Subject: Four-axis SCARA arm for our machine-builder range

We supply handling units to machine builders, who fit them into packing and small-assembly machines. We need a four-axis SCARA arm, 150 a year.

It must reach 700 mm, stroke 400 mm and carry 6 kg. That load is up to 100 mm across, with its centre 50 mm below the tool face. The arm should swing 110° to each side of straight ahead and fold in to a radius of 280 mm. The tool face must go 100 mm below the mounting face and lift 200 mm above it, because our conveyors run lower than the stands.

Both arm joints should do 300°/s anywhere in the stroke and get there within 0.2 s. The lift needs 1 m/s, and the tool axis 1,000°/s over 300° each way. We want it to return to a point within ±0.1 mm. The load must stay up when power fails.

The base bolts to a floor plate, or to an upright column with a cable opening, by four M12 on 152 x 156 mm. The tool face is ISO 9409-1-50-4-M6. Four 6 mm air lines, -1 to 8 bar, must run inside the machine to the tool. Motor plugs and air lines connect at the back of the base without tools. Drives and controller stand in the builder's cabinet, on 400 V. Builders also hang valves and cameras on the arm, so it needs threaded fixing points on both sides.

Machines get dusty and are splashed, so IP64. Two people lift it in: 50 kg at most, motors included. The guard leaves 1,100 mm above the mounting face.

A general machine and sheet-metal shop will build it, with outside suppliers. There will be no steel moulds or dies, and two fitters assemble it by hand.

---

**What the arm has to carry**

Two links of 350 mm give the 700 mm reach. Stretched out, I estimate the inertia about the shoulder at 8.6 kg·m²: 3.7 from load and quill (7.6 kg at 0.7 m), 4.5 from an 18.7 kg outer arm at about 0.49 m, and the rest from the inner arm. The same masses put about 160 N·m of overturning moment on the shoulder's bearings.

The largest steady side load comes when both joints run at 360°/s the same way with the arm straight. The load then sees 0.35 x (6.28² + 12.57²) = 69 m/s², or 415 N. This settles the quill.

**Where the motors stand**

The elbow motor could stand in the base and drive through a belt. That takes 3.7 kg from 350 mm out, 0.45 kg·m² or 5 % of the inertia, but adds a belt, its tensioner and its stretch to the joint that must repeat. I put each main motor on its joint's axis instead: the shoulder's in the column, the elbow's upside down on the outer arm.

A coaxial motor fills the middle of the gearbox, so no cable can pass there. Cables and air go over the arm in one conduit, from a bracket behind the column to a swivel fitting on the elbow axis. The inner arm's waist is only 92 mm wide to leave the conduit room.

**Shoulder and elbow drives**

Each has a 1 kW servo motor (3.2 N·m, 9.5 peak) and a bought cycloidal gearbox of 51 to 1 with its own pair of main bearings. A planetary gearbox with a plain output shaft would need a separate slewing bearing. At 3,000 rpm the joint turns at 353°/s; 360 takes 3,060 rpm. The shoulder's 360 N·m peak asks 7.1 N·m of the motor and gives 360 / 8.6 = 42 rad/s². The elbow is held to 180 N·m, for the quill's sake.

Six M8 screws on a 68 mm circle carry the 360 N·m by friction, 1.8 kN each: 12 kN of preload at a friction of 0.15, where class 8.8 gives about 17. A diamond pin only clocks the carrier. The pinion is keyed, and a taper locking element takes out the key's play. The mesh has 0.04 mm of backlash: 0.06 mrad at each joint, ±0.03 mm at the tool from both.

**One quill that lifts and turns**

A vertical slide with its own screw would have to carry the roll motor and gearbox, another 2.9 kg on a 7.6 kg moving load. A hollow ball screw spline keeps both motors still. One nut turns on its helix and the other on its straight tracks. Turning the spline nut alone would screw the quill along, so the controller turns the lift motor with it.

The quill is 25 mm with an 18 mm bore. At full speed at the bottom of the stroke, the load's centre is 560 mm below the middle of the spline nut: 415 N x 0.56 m = 232 N·m, above the nut's static 230. I therefore allow full speed and torque only in the top 100 mm, where the moment is 108 N·m, and let them fall to 60 % and 36 % at the bottom. If the elbow's whole 180 N·m brakes the load as well, 514 N comes across the 415 N: 660 N and about 170 N·m. In that top range the quill then bends at up to 200 MPa at the nut's mouth, on its 23 mm core. At 300°/s the 415 N fall to 288, yet braking at the bottom makes √(288² + 514²) x 0.56 = 330 N·m. Quill and nuts must be a larger size that bears this; run-up with the heavier nose is then to be worked out again.

Lift: a 400 W motor and a 1 to 1 belt on a 25 mm lead give 1,250 mm/s and about 280 N continuous, against 75 N of weight. Roll: the same motor, a 10 to 1 planetary gearbox and a 30 to 40 tooth belt, held by the drive to 1,200°/s, 8 N·m continuous and 15 peak for the belt's sake. A 6 kg disc of 100 mm needs 1.3 N·m to reach 1,000°/s in 0.1 s. Both motors have brakes; without the roll brake the weight could screw the quill down. Holding takes 0.3 N·m; a brake for such a motor usually holds its rated 1.27.

**Castings, sheet and a tall hood**

Base, inner arm and outer arm are sand castings in A356-T6 with 7, 6 and 5 mm walls. Cut from billet, the hollow inner arm would need two halves and a joint. At its waist it sees about 2 MPa from weight, so stiffness governs. The castings ask for draft from a parting plane, cores with wide openings, and 2 mm of stock at the seats.

Covers, brackets and the connector panel are laser-cut sheet, bent where needed. Adapters, housing and tool flange are turned 6061. The hood must clear the raised quill and its tubes, so it is 486 mm high with a tower only 76 mm wide. Vacuum forming would thin badly there, so it is rotation-moulded in HDPE with a nominal 3 mm wall. It carries hardly any conduit load: a steel support under the roof does.

**Keeping water and dust out**

At each joint a 5 mm dam rises into the link above with 0.5 mm of radial gap, packed with grease, in front of the gearbox's lip seal. Thin covers lie on soft foam. A wiper closes the nose round the quill, but the quill's grooves pass under it and rely on grease.

**Lines to the tool**

The rear panel holds a power and a feedback socket for each motor, four push-in air ports and an earth stud. The panel itself lies flush, and its sockets, ports, studs and screw heads stand in the column's cable opening, so the rear face can also bolt to a column that ends less than 535 mm above the foot's underside or is relieved there: the conduit clamp's bolt heads stand 2.6 mm behind that face. The air tubes loop in the tower and run down the quill's bore. They are gripped 627 mm apart, and take the roll as twist over that length.

**Stops**

Polyurethane buffers meet at 126° on the shoulder and 138.8° on the elbow. Each takes about 15 J, an estimate to be tested. A shoulder running away at full speed holds ½ x 8.6 x 6.28² = 170 J and would crush the cast pad. The drives must therefore slow toward the stops, and braking resistors must work when a drive fails. A runaway drive won't slow itself, so a separate safety-rated monitor of speed and angle must cut it off and switch in the resistors early enough for the buffers. Rubber rings meet 2 mm beyond each end of the lift.

**Assembly and service**

The shoulder drive goes into the base, then come the inner arm, the outer arm with its drive, the spline nut and roll drive, quill, screw nut, lift drive, cables and hood. Eccentric cams tension the belts from above. For service the conduit's top plate lifts off, the couplings under it part, and the hood comes away. The shoulder motor leaves through a hatch in the foot, so the stand must be open below or the base unbolted.

**Check against the brief**

- Reach 700 mm, stroke 400 mm: met.
- 6 kg load: held in the top 100 mm, 170 N·m of the nut's 230, but not at the bottom: a stop brakes at peak torque, which makes √(149² + 514²) x 0.56 = 300 N·m there. The larger quill must bear this too. To be checked against the maker's limits, and tested, at the shoulder gearbox, which is rated 245 N·m and sees 360 N·m peaks and 160 N·m of overturning from weight alone, more at speed.
- Swing: met, ±125° on a floor plate. A column behind the base takes room from the tool there.
- Fold-in: met, 251 mm at 138°. A 100 mm load then passes the earth stud by 6 mm. The controller needs a keep-out zone behind the panel, not in the model yet, set to the plugs and cables that the builder fits.
- Tool face: met, 134 mm below to 266 mm above.
- 300°/s anywhere in the stroke: missed. Met in the top 100 mm, except toward the stops in the last 48° of the shoulder and 30° of the elbow; 216°/s at the bottom. If the limit toward the stops falls evenly, it costs the brief's swing nothing: a shoulder that stops at 110° in 0.2 s does 245°/s at 90°, where 279 are allowed, and an elbow that stops at 133°, for 280 mm, does 155 at 125°, where 190 are. Whether the monitor reacts fast enough within that margin must still be checked.
- Run-up in 0.2 s: 0.12 s by calculation for the shoulder alone in the top 100 mm, both joints at once to be tested; missed at the bottom.
- Lift 1 m/s: met, 1.25 m/s, or 1.17 while the roll runs at full speed.
- Tool axis: met, 1,200°/s over ±360°.
- ±0.1 mm: to be tested. The gearboxes' own lost motion comes on top of ±0.03. At the 1 arc minute usual for their kind it adds ±0.15 mm when a point is approached from either side, a miss: they must be ordered with under 0.4, or points approached from one side only.
- Load held without power: met by the two brakes, as long as both belts are whole; a broken belt would let it down. A yellow sign, 48 x 36 mm, on each side of the nose therefore tells people to run the load down to its stop, or prop it, before they reach under it. A sign is no guard: the risk assessment must settle whether the nuts need brakes of their own.
- M12 pattern on foot and rear, tool face, 400 V: met.
- Air inside to the tool: met, enclosed by conduit, hood and quill. Ports and unions are rated 10 bar; their maker must confirm them for -1. Tube and conduit life to be tested.
- Tool-free connection: met for plugs and air; the earth wire needs a spanner.
- Fixing points: met, two places a side with three M5 each.
- IP64: to be tested, above all at the quill's grooves and the hood's screw holes. A bellows is the fallback, but must fold into the 46 mm between nose and flange.
- Mass: about 45 kg with motors and the 25 mm quill; to be worked out again with the larger quill and nuts, which may add 5 kg at most.
- Height: met, about 980 mm at the conduit's crown straight ahead, and an estimated 40 mm more at full swing, where the conduit's ends come to 300 mm. Even drawn to a peak, its free 847 mm reach only 658 + ½√(847² - 300²) + 21 = 1,075 mm.
- No steel moulds or dies, 150 a year, hand assembly: met with sand casting, cut sheet and a cast aluminium mould for the hood.

**A quill too thin, an arm that can run away**

The model below still has the 25 mm quill, and no monitor over its joints. Both hold up release: the monitor for people's safety, the quill because the conveyors lie where the arm is slow and a stop overloads the nut.

design.py (build123d, millimetres) builds the pieces and their assembly, and ends with product, the parts list, where each made piece names the folder of its shop programs. Its other words: bodies: what moves as one, the first standing still; joins: how the copies of a body hold; joints: a tree, each at 0 in the pose drawn; stops: copies that meet at the end of a range; loops: pins that close a linkage; couples: gears, screws, belts and cables; cables: drawn only; order: each copy with the way it comes from, and how far; show: about six seconds of the product at work; stands: false if it is held, hung or bolted down; mounted: what a wall, door or bench holds; along: threaded on before the wire is fixed; yearly: how many are made in a year; spec: the ratings, loads, sizes and flows of such a product; drives: what moves each axis; tools: tool points with their payload. Part 1 of 4:

FILE: design.py
"""Four-axis SCARA arm: 700 mm reach, 400 mm stroke, 6 kg payload."""
import functools
import math

from build123d import *


# ---------------------------------------------------------------- axes and pose
LINK = 350  # shoulder to elbow, and elbow to quill
ELBOW_POSE = -32
ROLL_POSE = 22
SHOULDER_RANGE, ELBOW_RANGE, ROLL_RANGE = 125, 138, 360  # each way from straight ahead
STROKE, OVERRUN = 400, 2  # the quill can run 2 past each end of its stroke before a buffer meets
TRAVEL, TRAVEL_UP = STROKE + 2 * OVERRUN, 60
JOINT_GAP = 1
DAM_H, DAM_GAP = 5, 0.5  # at each joint a dam rises into the link above: a grease-packed labyrinth in front of the gearbox's lip seal, in which nothing rubs
BASE_DAM_D, ELBOW_DAM_D = 139, 137
LEAD_IN = 0.5  # chamfer at seats, pilots and shaft ends
EDGE_BREAK = 0.4  # the mill breaks the cut edges of the castings and the conduit bracket by so much; they are drawn square
FIT = 0.02  # play of a pilot, taken off the shaft
PITCH = {3: 0.5, 4: 0.7, 5: 0.8, 6: 1, 8: 1.25}  # metric coarse
CLEAR = {3: 3.4, 4: 4.5, 5: 5.5, 6: 6.6, 8: 9, 12: 13.5}  # clearance holes
GASKET_SHEET, GASKET = 1.2, 1  # flat gaskets, free and squeezed
COVER_FOAM = 1.5  # under the thin covers the gasket is soft closed-cell foam, which stays squeezed between their screws
COVER_T, GROMMET_T = 2, 5
PLATE_TOP = GASKET + COVER_T

# ---------------------------------------------------------------- base
BASE_TOP, COLUMN_TOP_R, COLUMN_FOOT_R = 280, 72, 78
BASE_WALL, BACK_WALL, ROOM_Z = 7, 15, (19, 216)
BACK_X, BACK_T, BACK_R, BASE_HALF = -155, 16, 45, 95  # rear flange
BACK_ROOT_T = 21  # the flange thickens toward the parting
SHELF_Z, BOX_HALF, BOX_R, BOX_BLEND, NECK_BLEND = 235, 61, 15, 95, 6
FOOT_FRONT, FOOT_R, FOOT_EDGE_T, FOOT_MID_T, FOOT_BLEND = 94, 38, 15, 18, 5
BOLT_Y = 78  # M12 mounting bolts on ISO 7089 washers, for the floor and for a wall
FOOT_BOLT_X, WALL_BOLT_Z = (-91, 61), (55, 207)
FOOT_PIN_X, FOOT_PIN_Y, WALL_PIN_Z, PIN_D = 77, 72, 191, 8
SEAT_LENGTH, SEAT_Y, SEAT_R, SEAT_T, WALL_SEAT_T = 46, 65, 10, 14, 13  # milled seats under the bolt heads
BACK_HOLE_Z = 226  # M6 for a cable guard
RELIEF_Z, RELIEF_Y, RELIEF_DEPTH, RELIEF_R = (78, 172), -61, 1.5, 6
STOP_PAD_R, STOP_PAD_ANGLE, STOP_PAD_BLEND = 79, 21, 3  # its flanks are radial, so the lug meets them flat
TRACK_H, TRACK_ANGLE, TRACK_BLEND = 13, 20.5, 2.2  # column, barrel, pad and keel are milled where a lug passes, true to the drive's bore
MARK_LENGTH, MARK_W = 10, 0.8  # engraved zero marks
GAUGE_D, GAUGE_DEPTH = 4, 1.5  # at zero a pointed gauge pin, pushed through a stop lug, drops into a seat in the column or the barrel
ARM_GAUGE_DEPTH = 0.4  # the barrel's seat stays blind in the skirt that covers the dam
PORT_HOLE_D = 15
SHELF_SEAT_X, SHELF_SEAT_HALF, SHELF_HOLE_D = -80, 46, 54
HATCH_X, HATCH_HALF, HATCH_LAP, HATCH_R = (-118, 46), 42, 12, 20  # opening in the foot
HATCH_DEPTH = 6
HATCH_SCREWS = [(x, s * (HATCH_HALF + 6)) for x in (-98, -36, 26) for s in (-1, 1)]
TYPE_PLATE, TYPE_PLATE_AT = (60, 46, 1), (-93, 195)
EARTH_BOSS_AT, EARTH_BOSS_T = (-131, -37, 196), 13  # behind the corner of the panel
EARTH_SPOT_W, EARTH_SPOT_L = 12, 16  # bare seat of an earth wire's terminal

# ---------------------------------------------------------------- connector panel, seen from behind
PANEL_W, PANEL_H, PANEL_T, PANEL_R, PANEL_Z = 110, 204, 3, 18, 114
WINDOW_W, WINDOW_H, WINDOW_R = 90, 180, 8
PANEL_SCREWS = [(s * x, y) for x, y in ((33, 96), (50, 0), (33, -96)) for s in (-1, 1)]
SOCKET_ROWS = [40.5 - 37 * k for k in range(4)]  # axes 4, 3, 2 and 1, from the top
POWER_SOCKET = dict(x=-25, d=23, flange=35, holes=28.3)  # push-pull flange socket, size 3
SIGNAL_SOCKET = dict(x=11, d=17, flange=26, holes=19.8)  # push-pull flange socket, size 2
SOCKET_FLANGE_T, SOCKET_LENGTH, SOCKET_PROUD, SOCKET_DEPTH = 4, 18, 2.5, 17  # the plug goes so deep into the shell, and latches there
AIR_X, AIR_ROWS, AIR_THREAD, AIR_HEX = 35, [45.5 - 33 * k for k in range(4)], 14, 17
EARTH_AT, SHIELD_AT = (28, 74), (-25, 72)
STUD_OUT, STUD_IN = 40, 18  # the earth stud, from the panel's inner face
TERMINAL_T, TERMINAL_BARREL_D, TERMINAL_BARREL_L = 1, 5.6, 6

# ---------------------------------------------------------------- conduit and its bracket
CONDUIT_D, CONDUIT_X = 42.5, -112  # nominal width 36
FITTING_D, FITTING_H, SWIVEL_H, FITTING_THREAD, FITTING_BORE, FITTING_SOCKET = 54.5, 38, 40, 40, 33, 29  # the inner arm passes over the base's fitting
LOCK_NUT_FLATS, LOCK_NUT_T, GLAND_THREAD_L, GLAND_SEAT, GLAND_FLOOR = 46, 5, 8, 11, 2  # strain relief on each fitting's stem
GLAND_CONE, INSERT_D, INSERT_T = (38, 34.5), 36.5, 12  # the pressure nut's cone, and the rubber in it
POWER_D, FEEDBACK_D, TUBE_D, EARTH_D = 9, 6, 6, 4
POWER_LANES, FEEDBACK_LANES = [(2.5, 11.5), (11, 4), (-10.5, 5)], [(-1, 2.5), (4, -4), (-12.5, -4.5)]  # toward the outside of the arch, and y
TUBE_LANES, EARTH_LANE = [(-4, -5), (6, -12), (12, -6), (-2, -13)], (-9, -11)
LANES = ((POWER_D, POWER_LANES), (FEEDBACK_D, FEEDBACK_LANES), (TUBE_D, TUBE_LANES), (EARTH_D, [EARTH_LANE]))
BRACKET_BACK, BRACKET_T, BRACKET_HALF, BRACKET_H = -40, 2, 38, 321  # from the conduit's axis and the underside of the foot
BRACKET_TOE, BRACKET_FOOT_HALF, BRACKET_FOOT_T = 30, 45, 5
RIB_TOP_X, RIB_KNEE, RIB_TOE_Z = -31, (-14, 46, 60), 11  # the ribs' free edge
FLARE_X, FLARE_SLOPE, FLARE = -30, 22, 18  # each rib is bent outward along a rising line
BRACKET_SCREWS = [(x, y) for x in (-24, 24) for y in (-27, 27)]
BRACKET_WINDOWS, WINDOW_TALL, WINDOW_HALF = (14, 147), 118, 18  # two pairs of triangles
CLAMP_Z, SPARE_Z, CLAMP_BOLT_Y = 305, 279, 15
CLAMP_H, CLAMP_FRAME_H, CLAMP_HALF = 42, 29, 31

# ---------------------------------------------------------------- main gearboxes, from the seat of the case
CASE_D, CASE_FLANGE_T, CASE_BODY_D, CASE_TOP = 133, 20, 113, 40
CASE_PILOT_D, CASE_PILOT_L, CASE_PCD, CASE_SCREWS = 108, 8, 123, 12
CARRIER_D, CARRIER_FACE, CARRIER_PCD, CARRIER_SCREWS, DOWEL_D = 88, 46, 68, 6, 6
MAIN_BEARING_D, MAIN_BEARING_W, MAIN_BEARING_Z = 100, 10, (-6, 24)
DISC_D, DISC_T, DISC_Z, POST_D, POST_Y, CRANK_D = 92, 8.5, (5.25, 14.25), 22, 29, 14
MODULE, PINION_TEETH, CRANK_TEETH, RING_PINS = 1, 28, 35, 40
BACKLASH = 0.02  # off each gear's teeth: 0.04 in the mesh is 0.06 mrad at a joint, and +-0.03 at the tool from both
CRANK_R = MODULE * (PINION_TEETH + CRANK_TEETH) / 2
CRANK_GEAR_Z = (-17, -9)
MAIN_RATIO = 1 + RING_PINS * CRANK_TEETH / PINION_TEETH
PINION_L, PINION_FACE, PINION_HUB_D, PINION_SEAT = 26.5, 10, 25, 4
CAP_D, CAP_T, CAP_SEAT = 20, 3, 27  # the cap lies so far above the shaft's shoulder
LOCKING_D, LOCKING_L = 18, 6.3  # taper locking element 14 x 18 with slit rings: one screw and the cap close it on shaft and pinion, so the key's play is no lost motion
LOCKING_Z = CAP_SEAT - LOCKING_L
ADAPTER_FLANGE_T, ADAPTER_L, ADAPTER_PILOT_D, ADAPTER_PLAY = 24, 39, 112, 0.16
ADAPTER_D = 133.7  # its rim centres the drive in the bore before either O-ring enters
GREASE_D, GREASE_DEPTH, PORT_Z, PORT_SEAT_R = 103, 20, -16, 66
ADAPTER_BORE = 36  # the motor comes out with its pinion on
ORING_CORD, ORING_GROOVE_W, ORING_GROOVE_DEPTH = 2, 2.7, 1.5
ORING_LEAD, ORING_LEAD_ANGLE = 1, 20  # ISO 3601-2: the mouth of each bore is 1 wider than its ring on the groove's root
ORING_LEAD_L = ORING_LEAD / math.tan(math.radians(ORING_LEAD_ANGLE))
MOTOR_RING_D, MOTOR_GROOVE_W, PILOT_RING_Z = 74, 2.5, -31.5
RIM_RING_D, RIM_RING_Z = 130, -4.5
OUTLET_D, OUTLET_ROOM_D = 8, 18  # the grease's way out through the carrier, and the hole over its plug
DRIVE_SINK, DRIVE_BORE_D, LEDGE_T = 22, 134, 18  # the case's seat lies so deep in the base and in the outer arm
SHOULDER_SEAT = BASE_TOP - DRIVE_SINK

# ---------------------------------------------------------------- servo motors, from the flange face
LARGE_MOTOR = dict(square=80, corner=106, spigot=70, pcd=90, screw=6, flange=8, stator=135, brake=0)  # 1 kW
SMALL_MOTOR = dict(square=60, corner=80, spigot=50, pcd=70, screw=5, flange=6, stator=88, brake=34)  # 400 W
SHAFT_D, SHAFT_L, SPIGOT_L, ENCODER_L = 14, 30, 3, 28
KEY_W, KEY_L, KEY_Z, KEY_SINK, KEYWAY_TOP = 5, 16, 16, 3, 9.3  # DIN 6885
PLUG_OUT, PLUG_W, PLUG_L, PLUG_Y = 12, 14, 22, 10

# ---------------------------------------------------------------- inner arm
INNER_BOTTOM, INNER_TOP, INNER_PARTING = BASE_TOP + JOINT_GAP, 370, 326
SHOULDER_R, ELBOW_R, WAIST_HALF = 78, 80, 46  # the waist gives the conduit room behind the shoulder's stop
INNER_WALL, DECK_T = 6, 12
BELLY_X, BELLY_ANGLE, BELLY_BLEND = 208, 7, 600
COVER_D, COVER_OPENING_D = 150, 116
COVER_SCREWS = [(x, y) for x in (-51, 51) for y in (-45, 45)]
HEAD_ROOM, CASE_ROOM_D, CASE_ROOM, COVER_RING_T = 5, 116, 19, 11
SHOULDER_ROOM_D, ELBOW_ROOM_D = BASE_DAM_D + 2 * DAM_GAP, DRIVE_BORE_D  # over the case's screws
LUG_R, LUG_ANGLE, LUG_H, LUG_SCREW_ANGLE, LUG_DOWEL_ANGLE = (73, 83.5), 23, 12, 18, 8
DAMPER_ANGLE, DAMPER_NOSE_R = 10.5, 1.5  # each end of a lug is a buffer 14 long
LUG_BORE_D, LUG_BORE = 7.6, 4.4  # counterbores for M4
LUG_DOWEL_DEPTH, LUG_DOWEL_SEAT, LUG_DOWEL_L = 9, 8, 16  # blind holes in arm and lug shut each dowel in
DOWEL_PRESS, LUG_DOWEL_PLAY = 0.02, 0.05  # the arm's dowel holes are reamed under size, and the lug's over size
DIAMOND_L, DIAMOND_LAND, DIAMOND_LEAD = 7.5, 1, 2  # the head of the pin that clocks a carrier
DIAMOND_SHANK, DIAMOND_SEAT = 7.5, 8  # blind holes in arm and carrier shut that pin in

# ---------------------------------------------------------------- outer arm, x from the elbow
OUTER_BOTTOM, OUTER_BELLY, OUTER_RIM = INNER_TOP + JOINT_GAP, 387, 461
BARREL_R, NOSE_R, NOSE_Z, NOSE_TIP_R = 71, 56, 333, 35
TAPER = math.asin((BARREL_R - NOSE_R) / LINK)
OUTER_WALL, LIP_TOP, LIP_INSET = 5, 483, (4, 8.2)
LIP_SHORT, LIP_LEAD_IN = 1.5, 1.5  # the moulded hood has 1 of play at the sides and 2.5 at each end
SCOOP_X, SCOOP_R, SCOOP_DEPTH, SCOOP_TOP, SCOOP_BLEND = 168, 900, 12, 408, 8
BELLY_DRAFT = 1.2  # degrees, from the parting
RAMP_X, KEEL_HALF, KEEL_END, SKEG_X, SKEG_R = (104, 302), 7, 180, 270, 5
KEEL_STOP_HALF, KEEL_STOP_END = 10, 85  # the keel is thicker where the elbow's lug meets it
PAD_X, PAD_Z, PAD_Y, PAD_LONG, PAD_WIDE, PAD_ARM, PAD_PITCH = (100, 229), 430, 70, 44, 22, 13, 15
BLOCK_T = 8
RECESS_X, RECESS_Z, RECESS_H, RECESS_R, RECESS_DEPTH = ((-40, 100), (305, 385)), 427, 42, 8, 1.3
RECESS_FADE = 1  # degrees; the rear recess runs out toward the pad
LOAD_SIGN, LOAD_SIGN_X = (48, 36, 1), 334  # lies on the flat floor of the front recess
HOOD_SCREW_X, HOOD_SCREW_Z = (88, 182, 276), 474
ELBOW_SEAT = OUTER_BOTTOM + DRIVE_SINK
DECK_Z, DECK_FRONT, SEAT_STEP = ELBOW_SEAT + ADAPTER_FLANGE_T + LEDGE_T, 76, 2  # seats are milled 2 into the casting
ARM_EARTH_AT = (46, -52)

# ---------------------------------------------------------------- quill, nuts and belts
QUILL_D, QUILL_BORE, QUILL_LEAD = 25, 18, 25
GROOVE_R, GROOVE_DEPTH = 1.6, 1
NUT_BODY_D, NUT_FLANGE_D, NUT_FLANGE_T, NUT_PCD, NUT_RING_L = 56, 72, 6, 64, 28
NUT_INNER_D, PULLEY_PCD = 43, 36
SPLINE_SEAT, SPLINE_NUT_Z, SCREW_SEAT, SCREW_NUT_Z = 372, (342, 409), 467, (427, 482)
WIPER_D, WIPER_W, NOSE_HOLE_D, NOSE_LIP, NOSE_FLOOR = 33, 5, 27, 2, 340
HOUSING_D, HOUSING_SEAT, HOUSING_PILOT_D, HOUSING_PILOT_L, HOUSING_PCD, HOUSING_RING_T = 92, 455, 75, 8, 84, 14
HOUSING_PLAY = 0.1  # the screw nut finds its place on the quill before it is tightened
ROLL_BELT = dict(pitch=5, teeth=130, width=15, driver=30, driven=40, land=0.57, back=1.2, tooth=(2.06, 1.49, 0.43), groove=(2.2, 1.6, 0.5))  # HTD 5M, ISO 13050: depth, crown radius, edge radius
LIFT_BELT = dict(pitch=3, teeth=144, width=12, driver=60, driven=60, land=0.38, back=0.85, tooth=(1.17, 0.86, 0.26), groove=(1.28, 0.95, 0.3))  # HTD 3M
PULLEY_WEB, PULLEY_BORE, PULLEY_HUB_D, PULLEY_HUB_L, PULLEY_FLANGE_T = 5, 26, 33, 12.5, 1.5
PLATE_L, PLATE_W, PLATE_T, PLATE_SLOT = 64, 98, 8, 5
PLATE_SCREWS = [(x, y) for x in (-21, 21) for y in (-41, 41)]
CAM_Y, CAM_D, CAM_THROW, CAM_FLATS, CAM_H = 40, 14, PLATE_SLOT / 2, 8, PLATE_T + 5  # an eccentric in each side of a plate tensions its belt
ROLL_PLATE_Z, LIFT_PLATE_Z, SHELF_Y, SHELF_T, SHELF_L = 424, 446, 35, 14, 56
PLANET_D, PLANET_L, PLANET_SPIGOT, PLANET_PCD, PLANET_RATIO = 60, 78, 40, 52, 10
FLANGE_Z, FLANGE_D, FLANGE_T, HUB_D, HUB_TOP, NECK_D, NECK_TOP = 208, 80, 21, 49, 52, 40, 55
TOOL_PCD, TOOL_RECESS_D, TOOL_RECESS, TOOL_PIN_D = 50, 31.5, 6, 6  # ISO 9409-1-50-4-M6
QUILL_SEAT, TUBE_WAY_D = 12, 17
SLIT, CROSS_SLIT, PINCH_X, PINCH_Z, PINCH_SEAT, PINCH_BORE = 2, 4, -19, (31, 43), 10, 9.5
FLANGE_TURN = 12  # from the quill's own zero
INDEX_Z, INDEX_L = 37, 12  # a pointed screw stands in one of the quill's tracks and clocks the flange
BUFFER_D, BUFFER_T, BUFFER_BORE = 35, 10, 24.2  # stretched onto the quill
NUT_BUFFER_D, NUT_BUFFER_BORE, NUT_BUFFER_T, NUT_BUFFER_GRIP = 76, 47, 15, 0.4  # lies on the screw nut's fixed flange
QUILL_THREAD, QUILL_PITCH, QUILL_RELIEF = 22, 1, 2  # the quill's top end
COLLAR_D, COLLAR_T, COLLAR_NOSE_D, COLLAR_NOSE, SPANNER_D, SPANNER_PCD = 55, 4, 28.5, 1, 4, 38
COLLAR_Z = SCREW_SEAT + NUT_FLANGE_T + NUT_BUFFER_T + TRAVEL - TRAVEL_UP
HOLDER_BEARING_D, HOLDER_BEARING_W, HOLDER_D = 37, 7, 43  # 6805
HOLDER_GLUE, HOLDER_H = 0.04, 14
TUBE_PCD, TUBE_GRIP = 10, 0.3  # grommets and clamp are so much too small for each tube
GROMMET_D, GROMMET_POCKET, GROMMET_PRESS = 21, 4, 0.4  # each tube grommet is pressed into a pocket, and squeezed between its floor and its lid
COLLAR_L = COLLAR_T + COLLAR_NOSE + HOLDER_BEARING_W
HOLDER_Z = COLLAR_Z + COLLAR_T + COLLAR_NOSE
QUILL_L = COLLAR_Z + COLLAR_L - FLANGE_Z - QUILL_SEAT
LOOP_R = 23  # middle of the tubes' loop: the inner pair bends at 19.5, and at the top of the stroke the outer pair clears the roof by 5
POST_T, POST_X, POST_HALF, POST_TOP = 2, (-55, -40), 17, 918  # a channel that is open toward the quill, x from there
POST_FOOT_X, POST_FOOT_HALF, POST_FOOT_T = (-60, -30), 27, 5
POST_WINDOW, POST_WINDOW_W = (618, 656), 15  # the tubes come in here
SADDLE_Z, SADDLE_T, SADDLE_L, SADDLE_SCREW_Y = 664, 8, 16, 9.5  # the clamp at the loop's fixed end
FORK_T, FORK_HALF, FORK_X, FORK_PLAY, FORK_PCD = 3, 23.5, (-52, -33), 0.4, 30  # its ears reach so far along the post

# ---------------------------------------------------------------- hood, x from the elbow
HOOD_FOAM, HOOD_GAP = 3, 2  # the foam under the rim, free and squeezed
SLEEVE_D, SLEEVE_BORE, SLEEVE_FLANGE_D, SLEEVE_FLANGE_T, SLEEVE_CHAMFER = 8, 6.4, 13, 1.6, 0.3  # under each hood screw
SLEEVE_CORD, HOOD_SCREW_HOLE = 1.5, 10.4  # the hood floats on an O-ring round each sleeve
HOOD_BOTTOM, HOOD_TOP, HOOD_EDGE_R = OUTER_RIM + HOOD_GAP, 712, 7
HOOD_WALL = 3
HOOD_KNEE_X, HOOD_KNEE_R, HOOD_SLOPE = 134, 130, 24.5
BULGE_X, BULGE_HALF, BULGE_Z, BULGE_R, BULGE_BLEND, BULGE_LEAN, BULGE_HEEL_R = -100, 38, 468, 25, 15, 5, 8
BROW_X, BROW_SLOPE = -61, 28
TOWER_TOP, TOWER_R, TOWER_TOP_R, TOWER_EDGE_R, TOWER_BLEND, TOWER_BEND_Z = 949, 38, 27, 17, 9, 800
TOWER_BACK_X, TOWER_BACK_SLOPE, TOWER_CROWN_R, TOWER_SWEEP_R = 276, 75, 76, 150
TOP_PLATE_HALF, TOP_PLATE_END, TOP_PLATE_T, ROOF_SEAT = 50, 90, 3, HOOD_TOP - PLATE_TOP  # the plate stands proud of the roof and sheds water
TOP_FOAM, TOP_GAP = 2, 1.5  # the foam over and under the roof, free and squeezed
TOP_SEAT = ROOF_SEAT + TOP_GAP + TOP_PLATE_T
TOP_SCREWS, BLANK_X = [(-43, 0), (0, -43), (0, 43)], 67
HOOD_HOLE_D, STANDOFF_HOLE_D = 66, 8.5  # the harness's couplings are drawn up through the large one
STANDOFF_D, STANDOFF_L = 7.1, 8  # they carry the top plate, so the conduit's load passes by the plastic
RIVET_NUT_D, RIVET_NUT_HEAD_D, RIVET_NUT_L = 11, 15, 14  # as set
SUPPORT_X, SUPPORT_T, SUPPORT_W, SUPPORT_RIB_X, SUPPORT_RIB_DROP, SUPPORT_WINDOW_W = 57, 2, 102, 76, 20, 66
SUPPORT_FOOT_X, SUPPORT_FOOT_T = (56, 78), 5
SUPPORT_SCREWS = [(68, y) for y in (-40, 0, 40)]
SUPPORT_WINDOWS, SUPPORT_WINDOW_R = ((465, 590), (610, 692)), 12
TRIM_T, TRIM_LAP = 1.2, 4  # edge guard in the upper window
POWER_COUPLING, FEEDBACK_COUPLING, EARTH_COUPLING, COUPLING_L = (10, 14), (8, 13), (7, 7), 18  # sections, and the length of each half
UNION_D, UNION_L, UNION_X = 10.5, 28, 35


def belt_span(belt):
    """Distance between the axes of a belt's two pulleys."""
    r1, r2 = (belt[n] * belt["pitch"] / (2 * math.pi) for n in ("driver", "driven"))
    straight = belt["teeth"] * belt["pitch"] - math.pi * (r1 + r2)
    return (straight + math.sqrt(straight**2 - 8 * (r2 - r1) ** 2)) / 4


ROLL_X, LIFT_X = LINK - belt_span(ROLL_BELT), LINK - belt_span(LIFT_BELT)
UP = (Align.CENTER, Align.CENTER, Align.MIN)
DOWN = (Align.CENTER, Align.CENTER, Align.MAX)
FLIP = Rot(180, 0, 0)


# ================================================================ shared features
def polar(r, angle):
    return r * math.cos(math.radians(angle)), r * math.sin(math.radians(angle))


def circle_of(pcd, count, start=0):
    """Places on a bolt circle."""
    return [polar(pcd / 2, start + 360 * k / count) for k in range(count)]


def on(z, points):
    return [(x, y, z) for x, y in points]


def turned(*points):
    """The solid of revolution about Z of a profile of (radius, z) points."""
    with BuildPart() as part:
        with BuildSketch(Plane.XZ):
            Polygon(*points, align=None)
        revolve(axis=Axis.Z)
    return part.part


def stepped_bore(*steps):
    """A bore from z = 0 down, as (diameter, depth) steps, each with its lead-in."""
    points, top = [(0, 0)], 0
    for d, depth in steps:
        points += [(d / 2 + LEAD_IN, -top), (d / 2, -top - LEAD_IN), (d / 2, -depth)]
        top = depth
    return turned(*points, (0, -top))


def drill_depth(d, depth):
    """How deep the tap drill goes under a thread of that depth."""
    return depth + 3 * PITCH[d]


def tapped(d, depth):
    """A blind tapped hole from z = 0 down: the thread, the tap drill's run-on and its point."""
    core, end = (d - PITCH[d]) / 2, drill_depth(d, depth)
    return turned((0, 0), (d / 2, 0), (d / 2, -depth), (core, -depth), (core, -end), (0, -end - core * math.tan(math.radians(20))))


def through(d, depth):
    """A plain or tapped hole from z = 0 down, right through."""
    return turned((0, 0), (d / 2, 0), (d / 2, -depth), (0, -depth))


def reamed(d, depth):
    """A blind pin hole from z = 0 down, with its drill's run-on and point."""
    core = round(d - 0.2, 1) / 2
    return turned((0, 0), (d / 2, 0), (d / 2, -depth), (core, -depth), (core, -depth - 1), (0, -depth - 1 - core * math.tan(math.radians(20))))


def hull(r1, r2, length=LINK):
    """Two round ends, at x = 0 and x = length, and their tangents."""
    a = 90 - math.degrees(math.asin((r1 - r2) / length))
    (x1, y1), (x2, y2) = polar(r1, a), polar(r2, a)
    with BuildSketch() as plan:
        with BuildLine():
            ThreePointArc((x1, y1), (-r1, 0), (x1, -y1))
            Line((x1, -y1), (length + x2, -y2))
            ThreePointArc((length + x2, -y2), (length + r2, 0), (length + x2, y2))
            Line((length + x2, y2), (x1, y1))
        make_face()
    return plan.sketch


def span(ends):
    """Middle and length of a pair of ends."""
    return (ends[0] + ends[1]) / 2, ends[1] - ends[0]


def zero_mark():
    """An engraved vee along Y, cut into z = 0."""
    with BuildPart() as mark:
        with BuildSketch(Plane.XZ):
            Polygon((-MARK_W, MARK_W / 2), (0, -MARK_W / 2), (MARK_W, MARK_W / 2), align=None)
        extrude(amount=-MARK_LENGTH)
    return mark.part


def gauge_seat(depth):
    """A drilled seat from z = 0 down, whose cone centres the gauge pin."""
    r = GAUGE_D / 2
    return turned((0, 1), (r, 1), (r, -depth), (0, -depth - r * math.tan(math.radians(20))))


def earth_seat():
    """The flat that is milled for a ring terminal, on z = 0; the terminal points along -X."""
    with BuildPart() as seat:
        with BuildSketch():
            with Locations((-EARTH_SPOT_L / 2, 0)):
                SlotCenterToCenter(EARTH_SPOT_L, EARTH_SPOT_W)
        extrude(amount=SEAT_STEP)
    return seat.part


def sector(radii, start, end):
    """A part of a ring, between two angles."""
    with BuildSketch() as plan:
        Circle(radii[1])
        Circle(radii[0], mode=Mode.SUBTRACT)
        Polygon((0, 0), polar(2 * radii[1], start), polar(2 * radii[1], end), align=None, mode=Mode.INTERSECT)
    return plan.sketch


def track_plan(r, stop, blend):
    """What a lug passes: a round of that radius, and the stop that is blended into it."""
    with BuildSketch() as plan:
        Circle(r)
        add(stop)
        fillet([v for v in plan.vertices() if abs(math.hypot(v.X, v.Y) - r) < 0.01 and abs(v.Y) > 1], blend)
    return plan.sketch


def seam(shape, first, second):
    """The edges of shape along which two joined bodies meet."""
    return [e for e in shape.edges() if all(body.shell().distance_to(e @ t) < 1e-3 for body in (first, second) for t in (0.3, 0.7))]


# ================================================================ base
def column_r(z):
    return COLUMN_FOOT_R + (COLUMN_TOP_R - COLUMN_FOOT_R) * z / BASE_TOP


def column_track(blend=TRACK_BLEND):
    return track_plan(COLUMN_TOP_R, sector((COLUMN_TOP_R / 2, LUG_R[1]), 180 - TRACK_ANGLE, 180 + TRACK_ANGLE), blend)


@functools.cache
def base_body(inset=0):
    """The tapered column and the cable box that flows into it; with an inset, the room inside."""
    with BuildPart() as column:
        Cone(COLUMN_FOOT_R - inset, COLUMN_TOP_R - inset, BASE_TOP, align=UP)
    with BuildPart() as box:
        plans = []
        for z in (0, SHELF_Z - inset):
            with BuildSketch(mode=Mode.PRIVATE) as plan:
                Circle(column_r(z) - inset - 0.3)
                Rectangle(-BACK_X, 2 * (BOX_HALF - inset), align=(Align.MAX, Align.CENTER))
                fillet([v for v in plan.vertices() if BACK_X + 1 < v.X < -1], BOX_BLEND + inset)
            plans.append(Pos(0, 0, z) * plan.sketch)
        loft(plans, ruled=True)
        fillet([e for e in box.edges().group_by(Axis.Z)[-1] if e.center().X > BACK_X + 1], BOX_R - inset)
    with BuildPart() as body:
        add(column.part)
        add(box.part)
        if not inset:
            fillet([e for e in seam(body.part, column.part, box.part) if e.center().Z > 1], NECK_BLEND)
    return body.part


@functools.cache
def base_skin():
    """The base as it leaves the sand, parted at y = 0."""
    with BuildPart() as foot:
        with BuildSketch() as plan:  # the toe leans back from the parting
            toe = FOOT_FRONT - BASE_HALF * math.tan(math.radians(1.5))
            Polygon((BACK_X, -BASE_HALF), (toe, -BASE_HALF), (FOOT_FRONT, 0), (toe, BASE_HALF), (BACK_X, BASE_HALF), align=None)
            fillet([v for v in plan.vertices() if abs(v.X - toe) < 0.01], FOOT_R)
        extrude(amount=FOOT_MID_T + 1)
        with BuildSketch(Plane.YZ):  # and is thickest there
            with BuildLine():
                Polyline((-BASE_HALF, FOOT_EDGE_T), (-BASE_HALF, 0), (BASE_HALF, 0), (BASE_HALF, FOOT_EDGE_T))
                ThreePointArc((BASE_HALF, FOOT_EDGE_T), (0, FOOT_MID_T), (-BASE_HALF, FOOT_EDGE_T))
            make_face()
        extrude(amount=-BACK_X, both=True, mode=Mode.INTERSECT)
    with BuildPart() as flange:
        with BuildSketch() as plan:
            root, blend = BACK_X + BACK_T + 1, BACK_X + BACK_ROOT_T
            half = [(BACK_X, BASE_HALF), (BACK_X + BACK_T, BASE_HALF), (root, BOX_HALF + 3), (blend, BOX_HALF - 2)]
            Polygon(*[(x, -y) for x, y in half], *half[::-1], align=None)
            fillet([v for v in plan.vertices() if abs(v.X - root) < 0.01], FOOT_BLEND)
        extrude(amount=SHELF_Z)
        with BuildSketch(Plane.YZ) as back:
            Rectangle(2 * BASE_HALF, SHELF_Z, align=(Align.CENTER, Align.MIN))
            fillet(back.vertices().group_by(Axis.Y)[-1], BACK_R)
        extrude(amount=BACK_X, mode=Mode.INTERSECT)
    with BuildPart() as skin:
        add(foot.part)
        add(base_body())
        fillet([e for e in seam(skin.part, foot.part, base_body()) if e.center().Z > 1 and e.center().X > BACK_X + 1], FOOT_BLEND)
        add(flange.part)
        with BuildSketch(Plane.XY.offset(SHELF_Z - 1)) as pad:  # the pad that the shoulder's lug meets
            Circle(STOP_PAD_R)
            Polygon((0, 0), polar(120, 180 - STOP_PAD_ANGLE), polar(120, 180 + STOP_PAD_ANGLE), align=None, mode=Mode.INTERSECT)
            Circle(COLUMN_TOP_R - 0.5)
            for r, blend in ((STOP_PAD_R, STOP_PAD_BLEND / 2), (COLUMN_TOP_R - 0.5, STOP_PAD_BLEND)):
                fillet([pad.vertices().sort_by_distance((*polar(r, 180 + s * STOP_PAD_ANGLE), 0))[0] for s in (-1, 1)], blend)
            Circle(COLUMN_TOP_R - 3, mode=Mode.SUBTRACT)
        extrude(amount=BASE_TOP - SHELF_Z + 1)
    return skin.part


# ================================================================ inner arm
def waisted(inset, waist):
    """The inner arm's plan: two round ends and hollow flanks that touch both."""
    r1, r2 = SHOULDER_R - inset, ELBOW_R - inset
    mid = (r1 + r2) / 2
    flank = ((LINK / 2) ** 2 + waist**2 - mid**2) / (2 * (mid - waist))
    x = LINK / 2 + ((flank + r1) ** 2 - (flank + r2) ** 2) / (2 * LINK)
    y = math.sqrt((flank + r1) ** 2 - x**2)
    x1, y1 = x * r1 / (flank + r1), y * r1 / (flank + r1)
    x2, y2 = LINK + (x - LINK) * r2 / (flank + r2), y * r2 / (flank + r2)
    with BuildSketch() as plan:
        with BuildLine():
            ThreePointArc((x1, y1), (-r1, 0), (x1, -y1))
            ThreePointArc((x1, -y1), (x, flank - y), (x2, -y2))
            ThreePointArc((x2, -y2), (LINK + r2, 0), (x2, y2))
            ThreePointArc((x2, y2), (x, y - flank), (x1, y1))
        make_face()
    return plan.sketch


BELLY = Location((BELLY_X, 0, INNER_BOTTOM), (0, -BELLY_ANGLE, 0))  # the sloping underside
ELBOW_COVER = BELLY * Pos((LINK - BELLY_X) / math.cos(math.radians(BELLY_ANGLE)), 0, GASKET + COVER_T) * Rot(180, 0, 0)
SHOULDER_COVER = Pos(0, 0, INNER_TOP)
INNER_ROWS = [(0, 0, 0), (0.4, 0.4, 1.2), (0.75, 0.75, 4), (1, 1, 8)]  # share of the height from the parting, draft, narrowing of the waist


@functools.cache
def inner_body(inset=0):
    """The inner arm's outer form, parted at mid height; with an inset, the room inside."""
    with BuildPart() as body:
        for end in (INNER_BOTTOM + inset, INNER_TOP - inset):
            loft([Pos(0, 0, INNER_PARTING + share * (end - INNER_PARTING)) * waisted(inset + draft, WAIST_HALF - inset - narrow) for share, draft, narrow in INNER_ROWS])
        split(bisect_by=Plane(BELLY).offset(inset), keep=Keep.TOP)
        fillet(body.edges().filter_by(Axis.Y).sort_by_distance(BELLY.position)[0], BELLY_BLEND - inset)
        rims = [e for e in body.edges() if e.length > 60 and e.bounding_box().size.X > 1 and not INNER_PARTING - 8 < e.center().Z < INNER_PARTING + 8]
        fillet(rims, 2 + inset / 3)
    return body.part


# ================================================================ outer arm
def side_y(x):
    """Half the outer arm's width at x."""
    return (BARREL_R - x * math.sin(TAPER)) / math.cos(TAPER)


def flank(x, z, side, inset=0):
    """A place on the outer arm's flat side: z points out of it and y up; side -1 is the near one."""
    normal = Vector(math.sin(TAPER), side * math.cos(TAPER), 0)
    return Plane(Vector(x, side * side_y(x), z) - normal * inset, x_dir=Vector(0, 0, 1).cross(normal), z_dir=normal)


def barrel_track(blend=TRACK_BLEND):
    with BuildSketch() as keel:
        Rectangle(KEEL_STOP_END, 2 * KEEL_STOP_HALF, align=(Align.MIN, Align.CENTER))
    return track_plan(BARREL_R, keel.sketch, blend)


def cross_plan(grow=0):
    """The outline of an accessory pad."""
    with BuildSketch() as plan:
        SlotOverall(PAD_LONG + 2 * grow, PAD_ARM + 2 * grow, rotation=90)
        RectangleRounded(PAD_WIDE + 2 * grow, PAD_ARM + 2 * grow, 2 + grow)
        fillet([v for v in plan.vertices() if abs(abs(v.X) - abs(v.Y)) < 0.01], 2.2)
    return plan.sketch


@functools.cache
def outer_body(inset=0):
    """The outer arm's tray, with its scooped flanks and the boat under its nose; with an inset, the room inside."""
    belly, rake = OUTER_BELLY + inset, SCOOP_DEPTH / (SCOOP_TOP - OUTER_BELLY)
    with BuildPart() as body:
        extrude(Pos(0, 0, belly - 2) * hull(BARREL_R - inset, NOSE_R - inset), OUTER_RIM - belly + 2)
        scoop_r = SCOOP_R + inset * (math.hypot(1, rake) - rake)
        for side in (-1, 1):
            split(bisect_by=Plane((0, side * (NOSE_R + 4), belly), z_dir=(0, *polar(1, 90 + side * BELLY_DRAFT))), keep=Keep.TOP)
            with Locations(flank(SCOOP_X, belly - 2, side, SCOOP_DEPTH - SCOOP_R).origin):
                Cone(scoop_r + 2 * rake, scoop_r - 29 * rake, 31, align=UP, mode=Mode.SUBTRACT)
        if not inset:
            fillet(body.edges().filter_by(GeomType.HYPERBOLA), SCOOP_BLEND)
        boat = [(belly, RAMP_X[0] + 2 * inset, 22 - inset, NOSE_R - 0.5 - inset), (NOSE_Z + inset, RAMP_X[1] + inset, 16 - inset, NOSE_TIP_R - inset)]
        loft([Pos(x + stern, 0, z) * hull(stern, bow, LINK - x - stern) for z, x, stern, bow in boat], ruled=True)
    return body.part


@functools.cache
def outer_skin():
    with BuildPart() as skin:
        add(outer_body())
        with Locations((0, 0, OUTER_BOTTOM)):
            Cylinder(BARREL_R, OUTER_RIM - OUTER_BOTTOM, align=UP)
        with BuildSketch(Plane.XY.offset(OUTER_BOTTOM)):  # the elbow's lug meets this keel
            half = [(0, KEEL_STOP_HALF), (KEEL_STOP_END, KEEL_STOP_HALF), (RAMP_X[0], KEEL_HALF), (KEEL_END, KEEL_HALF)]
            Polygon(*[(x, -y) for x, y in half], *half[::-1], align=None)
            add(barrel_track())
            Rectangle(KEEL_END, 4 * KEEL_STOP_HALF, align=(Align.MIN, Align.CENTER), mode=Mode.INTERSECT)
        extrude(amount=OUTER_BELLY + 2 - OUTER_BOTTOM)
        with BuildSketch(Plane.XY.offset(NOSE_Z)):
            with Locations((SKEG_X, 0)):
                RectangleRounded(LINK - SKEG_X, 2 * KEEL_HALF, SKEG_R, align=(Align.MIN, Align.CENTER))
        extrude(amount=14)
        for side in (-1, 1):
            for (middle, length), fade, depth in zip(map(span, RECESS_X), (RECESS_FADE, 0), (RECESS_DEPTH - 0.4, RECESS_DEPTH)):
                with BuildSketch(flank(middle, RECESS_Z, side, depth).rotated((0, 0, side * fade))):
                    RectangleRounded(length, RECESS_H, RECESS_R)
                extrude(amount=3, taper=-30, mode=Mode.SUBTRACT)
            for x, y in zip(PAD_X, (PAD_Y, PAD_Y - BLOCK_T)):
                extrude(Plane((x, side * y, PAD_Z), x_dir=(1, 0, 0), z_dir=(0, side, 0)) * cross_plan(), -6)
    return skin.part


# ================================================================ hood
def rounded_outline(*corners):
    """A face in the XZ plane through (x, z) corners; a third number rounds that corner."""
    with BuildSketch() as outline:
        Polygon(*[c[:2] for c in corners], align=None)
        for x, z, radius in (c for c in corners if len(c) > 2):
            fillet(outline.vertices().sort_by_distance((x, z, 0))[0], radius)
    return Plane.XZ * outline.sketch


def top_plan(grow=0):
    return hull(TOP_PLATE_HALF + grow, TOP_PLATE_END - BLANK_X + grow, BLANK_X)

@functools.cache
def hood_body(inset=0):
    """The hood as moulded, closed by a skirt that is trimmed off; with an inset, the room inside."""
    floor, top, wide = HOOD_BOTTOM - 16 + inset, HOOD_TOP - inset, BARREL_R + 5
    with BuildPart() as bulge:  # room for the elbow motor's plugs
        back = BULGE_X + inset
        with BuildSketch(Plane.XZ):
            with BuildLine():
                Polyline((back + BULGE_LEAN, HOOD_TOP), (0, HOOD_TOP), (0, BULGE_Z + inset), (back, BULGE_Z + inset), (back, 560))
                TangentArc((back, 560), (back + BULGE_LEAN, HOOD_TOP), tangent=(0, 1))
            make_face()
        extrude(amount=BULGE_HALF - inset, both=True)
        fillet([e for e in bulge.edges() if e.center().X < BULGE_X + 20 and e.bounding_box().size.Z > 20], BULGE_R - inset)
    with BuildPart() as heel:  # what is taken off to round the bulge's lower edge
        with Locations((0, 0, BULGE_Z - 1)):
            Box(2 * wide, 2 * wide, BULGE_HEEL_R + 1 + 0.6 * inset, align=(Align.MAX, Align.CENTER, Align.MIN))
        add(bulge.part.fillet(BULGE_HEEL_R - inset, bulge.edges().group_by(Axis.Z)[0].sort_by(Axis.X)[:-1]), mode=Mode.SUBTRACT)
        extrude(Pos(0, 0, floor) * hull(BARREL_R - inset, NOSE_R - inset), HOOD_TOP - floor, mode=Mode.SUBTRACT)
    with BuildPart() as shell:
        extrude(Pos(0, 0, floor) * hull(BARREL_R - inset, NOSE_R - inset), HOOD_TOP - floor)
        add(bulge.part)
        fillet([e for e in shell.edges().filter_by(Axis.Z) if -BARREL_R < e.center().X < -40], BULGE_BLEND + inset)
        add(heel.part, mode=Mode.SUBTRACT)
        knee = HOOD_KNEE_X - inset * math.tan(math.radians(HOOD_SLOPE / 2))
        brow = BROW_X + inset * math.tan(math.radians(BROW_SLOPE / 2))
        (dx, dz), (bx, bz) = polar(320, -HOOD_SLOPE), polar(60, 180 + BROW_SLOPE)
        side = rounded_outline((brow + bx, floor - 1), (knee + dx, floor - 1), (knee + dx, top + dz), (knee, top, HOOD_KNEE_R - inset), (brow, top, 25 - inset), (brow + bx, top + bz))
        extrude(side, wide, both=True, mode=Mode.INTERSECT)
        roof = [f for f in shell.faces() if f.normal_at().Z > 0.5]
        fillet([e for f in roof for e in f.edges() if sum(e in g.edges() for g in roof) == 1], HOOD_EDGE_R - inset)
    with BuildPart() as tower:  # over the raised quill and the loop of its tubes
        r, foot = TOWER_R - inset, 570
        with BuildSketch(Plane.YZ.offset(LINK)) as half:
            with BuildLine():
                Polyline((TOWER_TOP_R - inset, TOWER_TOP + 1), (0, TOWER_TOP + 1), (0, foot), (r, foot), (r, TOWER_BEND_Z))
                TangentArc((r, TOWER_BEND_Z), (TOWER_TOP_R - inset, TOWER_TOP + 1), tangent=(0, 1))
            make_face()
        revolve(half.sketch.moved(Plane.XY.location), Axis((LINK, 0, 0), (0, 0, 1)), -180)
        extrude([*half.sketch.faces(), *mirror(half.sketch, Plane.XZ, mode=Mode.PRIVATE).faces()], LINK, dir=(-1, 0, 0))
        crown = Vector(TOWER_BACK_X + inset * math.tan(math.radians(TOWER_BACK_SLOPE / 2)), TOWER_TOP - inset)
        sweep_ = crown + Vector(*polar(220 + inset * (math.tan(math.radians(30)) - math.tan(math.radians(TOWER_BACK_SLOPE / 2))), 180 + TOWER_BACK_SLOPE))
        tail = sweep_ + Vector(*polar(170, 180 + 15))
        side = rounded_outline((tail.X, foot), (LINK + wide, foot), (LINK + wide, crown.Y), (crown.X, crown.Y, TOWER_CROWN_R - inset), (sweep_.X, sweep_.Y, TOWER_SWEEP_R + inset), (tail.X, tail.Y))
        extrude(side, wide, both=True, mode=Mode.INTERSECT)
        roof = [f for f in tower.faces() if f.normal_at().Z > 0.2 and abs(f.normal_at().Y) < 0.01 and f.normal_at().X < 0.01]
        fillet([e for f in roof for e in f.edges() if e.bounding_box().size.X > 1], TOWER_EDGE_R - inset)
    with BuildPart() as body:
        add(shell.part)
        add(tower.part)
        fillet(seam(body.part, shell.part, tower.part), TOWER_BLEND + inset)
        loft([Pos(0, 0, ROOF_SEAT - inset + rise) * top_plan(1.5 + inset / 4 + 1.8 * rise) for rise in (0, PLATE_TOP + 0.5)], ruled=True, mode=Mode.SUBTRACT)
    return body.part


# ================================================================ made pieces: base
SHOULDER_DRIVE = Pos(0, 0, SHOULDER_SEAT)
PANEL = Plane((BACK_X + PANEL_T, 0, PANEL_Z), x_dir=(0, -1, 0), z_dir=(-1, 0, 0)).location  # z points out of the base
BACK_FACE = PANEL * Pos(0, -PANEL_Z, PANEL_T)
SHELF = Pos(CONDUIT_X, 0, SHELF_Z)
BRACKET = SHELF * Pos(0, 0, GASKET)
EARTH_SEAT = Location(EARTH_BOSS_AT, (0, -90, 0))  # z points at the panel
BASE_GAUGE = Location((COLUMN_TOP_R, 0, INNER_BOTTOM - LUG_H / 2), (0, 90, 0))
CASE_HOLES = circle_of(CASE_PCD, CASE_SCREWS, 15)
CARRIER_HOLES, DOWEL_AT = circle_of(CARRIER_PCD, CARRIER_SCREWS, 30), (CARRIER_PCD / 2, 0)
LEDGE_DEPTH = DRIVE_SINK + ADAPTER_FLANGE_T


def drive_seat(mouth):
    """What is bored and tapped for a main drive. z = 0 is the joint's face, and the bore begins at z = mouth; a cone leads each O-ring in."""
    rim, pilot, end = DRIVE_BORE_D / 2, ADAPTER_PILOT_D / 2, -LEDGE_DEPTH - LEDGE_T - SEAT_STEP - 1
    with BuildPart() as seat:
        add(turned((0, mouth), (rim + ORING_LEAD, mouth), (rim, mouth - ORING_LEAD_L), (rim, -LEDGE_DEPTH),
                   (pilot + ORING_LEAD, -LEDGE_DEPTH), (pilot, -LEDGE_DEPTH - ORING_LEAD_L), (pilot, end), (0, end)))
        with Locations(*on(-LEDGE_DEPTH, CASE_HOLES)):
            add(tapped(5, 12))
        with Locations(Location((0, -ADAPTER_PILOT_D / 2 - 8, PORT_Z - DRIVE_SINK), (90, 0, 0))):
            Cylinder(PORT_HOLE_D / 2, 15, align=UP)
    return seat.part


def hatch_plan(grow=0):
    with BuildSketch() as plan:
        middle, length = span(HATCH_X)
        with Locations((middle, 0)):
            RectangleRounded(length + 2 * grow, 2 * (HATCH_HALF + grow), HATCH_R + grow)
    return plan.sketch


@functools.cache
def base_room():
    """The cored room of the base, with its hatch and its window."""
    with BuildPart() as room:
        add(base_body(BASE_WALL))
        with BuildSketch(Plane.XZ) as side:
            with Locations((BACK_X + BACK_WALL, ROOM_Z[0])):
                Rectangle(2 * -BACK_X, ROOM_Z[1] - ROOM_Z[0], align=(Align.MIN, Align.MIN))
            fillet(side.vertices(), 4)
        extrude(amount=BASE_HALF, both=True, mode=Mode.INTERSECT)
        with BuildSketch(Plane.YZ.offset(EARTH_BOSS_AT[0] - SEAT_STEP)):  # the earth screw's boss, in the upper corner
            with Locations((EARTH_BOSS_AT[1] + 8, EARTH_BOSS_AT[2] - 8)):
                RectangleRounded(40, 40, 8, align=(Align.MAX, Align.MIN))
        extrude(amount=EARTH_BOSS_T + SEAT_STEP, mode=Mode.SUBTRACT)
        extrude(Pos(0, 0, -5) * hatch_plan(), ROOM_Z[0] + 6)
        with BuildSketch(Plane(PANEL).offset(PANEL_T + 5)):
            RectangleRounded(WINDOW_W, WINDOW_H, WINDOW_R)
        extrude(amount=-BACK_WALL - 10)
    return room.part


def bolt_seat():
    """The flat that is milled from the side for a mounting bolt's head; it lies on z = 0 and runs along X."""
    with BuildPart() as seat:
        with BuildSketch(Plane.XZ.offset(-SEAT_Y)):
            with Locations((0, SEAT_R)):
                SlotOverall(SEAT_LENGTH + SEAT_R, 2 * SEAT_R)
        extrude(amount=SEAT_Y - BASE_HALF - 1)
    return seat.part


def make_base():
    with BuildPart() as base:
        add(base_skin())
        add(base_room(), mode=Mode.SUBTRACT)
        with BuildSketch(Plane.XY.offset(BASE_TOP)):  # the lug's track
            Circle(STOP_PAD_R + 1)
            add(column_track(), mode=Mode.SUBTRACT)
        extrude(amount=-TRACK_H, mode=Mode.SUBTRACT)
        with Locations((0, 0, BASE_TOP)):  # dam and shoulder drive
            Cylinder(BASE_DAM_D / 2, DAM_H, align=UP)
            add(drive_seat(DAM_H), mode=Mode.SUBTRACT)
        with Locations(Location((0, -COLUMN_TOP_R, BASE_TOP - MARK_LENGTH), (90, 0, 0))):
            add(zero_mark(), mode=Mode.SUBTRACT)
        with Locations(BASE_GAUGE):
            add(gauge_seat(GAUGE_DEPTH), mode=Mode.SUBTRACT)
        # shelf for the conduit bracket
        with Locations((SHELF_SEAT_X, 0, SHELF_Z)):
            Box(-BACK_X, 2 * BASE_HALF, BASE_TOP, align=(Align.MAX, Align.CENTER, Align.MIN), mode=Mode.SUBTRACT)
        with Locations(SHELF):
            add(through(SHELF_HOLE_D, SHELF_Z - ROOM_Z[1] + 4), mode=Mode.SUBTRACT)
            with Locations(*BRACKET_SCREWS):
                add(tapped(5, 12), mode=Mode.SUBTRACT)
        # foot: seats, bolt and pin holes, and the hatch's recess
        for turn in (0, 180):
            with Locations(*[Location((x, 0, SEAT_T), (0, 0, turn)) for x in FOOT_BOLT_X], *[Location((BACK_X + WALL_SEAT_T, 0, z), (0, 90, 0)) * Rot(0, 0, turn) for z in WALL_BOLT_Z]):
                add(bolt_seat(), mode=Mode.SUBTRACT)
        for side in (-1, 1):
            with Locations(*[(x, side * BOLT_Y, FOOT_MID_T + 2) for x in FOOT_BOLT_X]):
                add(through(CLEAR[12], FOOT_MID_T + 2), mode=Mode.SUBTRACT)
            with Locations((FOOT_PIN_X, side * FOOT_PIN_Y, FOOT_MID_T + 2)):
                add(through(PIN_D, FOOT_MID_T + 2), mode=Mode.SUBTRACT)
        extrude(hatch_plan(HATCH_LAP + 0.5), HATCH_DEPTH, mode=Mode.SUBTRACT)
        with Locations(*[Pos(x, y, HATCH_DEPTH) * FLIP for x, y in HATCH_SCREWS]):
            add(tapped(4, 8.5), mode=Mode.SUBTRACT)
        # rear face: panel recess, wall bolts, pins and the relief
        with BuildSketch(Plane(PANEL).offset(-GASKET)):
            RectangleRounded(PANEL_W + 1, PANEL_H + 1, PANEL_R + 0.5)
        extrude(amount=PANEL_T + GASKET, mode=Mode.SUBTRACT)
        with Locations(*[PANEL * Pos(x, y, -GASKET) for x, y in PANEL_SCREWS]):
            add(tapped(4, 7.2), mode=Mode.SUBTRACT)
        with Locations(EARTH_SEAT):  # bare metal for the earth wire
            add(earth_seat(), mode=Mode.SUBTRACT)
            add(through(5, EARTH_BOSS_T), mode=Mode.SUBTRACT)
        with Locations(BACK_FACE):
            with Locations(*[(s * BOLT_Y, z) for s in (-1, 1) for z in WALL_BOLT_Z]):
                add(through(CLEAR[12], BACK_ROOT_T), mode=Mode.SUBTRACT)
            with Locations((-BOLT_Y, WALL_PIN_Z), (BOLT_Y, WALL_PIN_Z)):
                add(reamed(PIN_D, 10), mode=Mode.SUBTRACT)
            with Locations((0, BACK_HOLE_Z)):
                add(tapped(6, 9), mode=Mode.SUBTRACT)
        with BuildSketch(BACK_FACE):
            middle, length = span(RELIEF_Z)
            with Locations((-RELIEF_Y, middle)):
                RectangleRounded(50, length, RELIEF_R, align=(Align.MIN, Align.CENTER))
        extrude(amount=-RELIEF_DEPTH, mode=Mode.SUBTRACT)
    return base.part


def make_base_cover():
    with BuildPart() as cover:
        with BuildSketch():
            add(hatch_plan(HATCH_LAP))
            with Locations(*HATCH_SCREWS):
                Circle(CLEAR[4] / 2, mode=Mode.SUBTRACT)
        extrude(amount=COVER_T)
    return cover.part


def make_base_gasket():
    with BuildPart() as gasket:
        with BuildSketch():
            add(hatch_plan(HATCH_LAP))
            add(hatch_plan(), mode=Mode.SUBTRACT)
            with Locations(*HATCH_SCREWS):
                Circle(CLEAR[4] / 2, mode=Mode.SUBTRACT)
        extrude(amount=COVER_FOAM)
    return gasket.part


def socket_holes(socket):
    half = socket["holes"] / 2
    return [(socket["x"] + dx, y + dy) for y in SOCKET_ROWS for dx in (-half, half) for dy in (-half, half)]


def make_connector_panel():
    with BuildPart() as panel:
        with BuildSketch():
            RectangleRounded(PANEL_W, PANEL_H, PANEL_R)
            with Locations(*PANEL_SCREWS):
                Circle(CLEAR[4] / 2, mode=Mode.SUBTRACT)
            for socket in (POWER_SOCKET, SIGNAL_SOCKET):
                with Locations(*[(socket["x"], y) for y in SOCKET_ROWS]):
                    Circle(socket["d"] / 2 + 0.15, mode=Mode.SUBTRACT)
                with Locations(*socket_holes(socket)):
                    Circle(CLEAR[3] / 2, mode=Mode.SUBTRACT)
            with Locations(*[(AIR_X, y) for y in AIR_ROWS]):
                Circle(AIR_THREAD / 2 + 0.25, mode=Mode.SUBTRACT)
            for at, d in ((EARTH_AT, 8), (SHIELD_AT, 6)):
                with Locations(at):
                    Circle(CLEAR[d] / 2, mode=Mode.SUBTRACT)
        extrude(amount=PANEL_T)
    return panel.part


def make_panel_gasket():
    with BuildPart() as gasket:
        with BuildSketch():
            RectangleRounded(PANEL_W, PANEL_H, PANEL_R)
            RectangleRounded(WINDOW_W, WINDOW_H, WINDOW_R, mode=Mode.SUBTRACT)
            with Locations(*PANEL_SCREWS):
                Circle(CLEAR[4] / 2, mode=Mode.SUBTRACT)
        extrude(amount=GASKET_SHEET)
    return gasket.part


def make_type_plate():
    with BuildPart() as plate:
        with BuildSketch():
            RectangleRounded(*TYPE_PLATE[:2], 1)
        extrude(amount=TYPE_PLATE[2])
    return plate.part


RIB_ROOT = BRACKET_BACK + 2 * BRACKET_T  # where the bend from the web ends
FLARE_LINE = Plane((FLARE_X, 0, BRACKET_FOOT_T), z_dir=(polar(1, 90 + FLARE_SLOPE)[0], 0, polar(1, 90 + FLARE_SLOPE)[1]))


def bracket_rib():
    """One rib before it is flared, in the XZ plane."""
    foot, (dx, dz) = BRACKET_FOOT_T, polar(3.5, FLARE_SLOPE)
    return rounded_outline((RIB_ROOT, foot), (FLARE_X, foot), (FLARE_X + dx, foot + dz), (BRACKET_TOE, foot + 0.4), (BRACKET_TOE, RIB_TOE_Z), RIB_KNEE, (RIB_TOP_X, BRACKET_H), (RIB_ROOT, BRACKET_H))


def bracket_openings():
    """The windows, which leave a truss, and the clamp's holes, as (y, z)."""
    with BuildSketch() as window:
        Polygon((-WINDOW_HALF, 0), (WINDOW_HALF, 0), (-WINDOW_HALF, 86), align=None)
        fillet(window.vertices(), 4)
    with BuildSketch() as openings:
        for z in BRACKET_WINDOWS:
            with Locations(Pos(0, z), Pos(0, z + WINDOW_TALL) * Rot(0, 0, 180)):
                add(window.sketch)
        with Locations(*[(s * CLAMP_BOLT_Y, z) for s in (-1, 1) for z in (CLAMP_Z, SPARE_Z)]):
            Circle(CLEAR[6] / 2)
    return openings.sketch


def make_conduit_bracket():
    """A channel of sheet steel, about the conduit's axis, standing on its foot."""
    t = BRACKET_T
    with BuildPart() as rib:
        flat = extrude(Pos(0, BRACKET_HALF) * bracket_rib(), t, dir=(0, -1, 0))
        split(bisect_by=FLARE_LINE, keep=Keep.TOP)
        bend = Axis((FLARE_X, BRACKET_HALF + t, BRACKET_FOOT_T), FLARE_LINE.z_dir.cross(Vector(0, -1, 0)))
        toe = flat.split(FLARE_LINE, keep=Keep.BOTTOM)
        revolve(toe.faces().filter_by(FLARE_LINE)[0], bend, FLARE)
        add(toe.rotate(bend, FLARE))
    with BuildPart() as bracket:
        with BuildSketch(Plane.XY.offset(BRACKET_FOOT_T)):  # the web and its two bends
            with Locations((RIB_ROOT, 0)):
                SlotOverall(2 * BRACKET_HALF, 4 * t, rotation=90)
                SlotOverall(2 * (BRACKET_HALF - t), 2 * t, rotation=90, mode=Mode.SUBTRACT)
                Rectangle(2 * t, 2 * BRACKET_HALF, align=(Align.MAX, Align.CENTER), mode=Mode.INTERSECT)
        extrude(amount=BRACKET_H - BRACKET_FOOT_T)
        extrude(Plane.YZ.offset(BRACKET_BACK) * bracket_openings(), t, dir=(1, 0, 0), mode=Mode.SUBTRACT)
        add([rib.part, mirror(rib.part, Plane.XZ, mode=Mode.PRIVATE)])
    return bracket.part


def bracket_sheet(hole, thickness):
    with BuildPart() as sheet:
        with BuildSketch():
            middle, length = span((BRACKET_BACK, BRACKET_TOE + 1))
            with Locations((middle, 0)):
                RectangleRounded(length, 2 * BRACKET_FOOT_HALF, 2)
            Circle(hole / 2, mode=Mode.SUBTRACT)
            with Locations(*BRACKET_SCREWS):
                Circle(CLEAR[5] / 2, mode=Mode.SUBTRACT)
        extrude(amount=thickness)
    return sheet.part


def make_bracket_foot():
    return bracket_sheet(FITTING_THREAD + 0.6, BRACKET_FOOT_T)


def make_bracket_gasket():
    return bracket_sheet(SHELF_HOLE_D, GASKET_SHEET)


def make_cable_grommet():
    """The pressure nut drives it against a fitting's stem and closes it on each cable and tube; it also shuts the conduit's end."""
    with BuildPart() as grommet:
        with BuildSketch():
            Circle(INSERT_D / 2)
            for d, lanes in LANES:
                with Locations(*[(-out, y) for out, y in lanes]):
                    Circle(d / 2, mode=Mode.SUBTRACT)
        extrude(amount=INSERT_T)
    return grommet.part
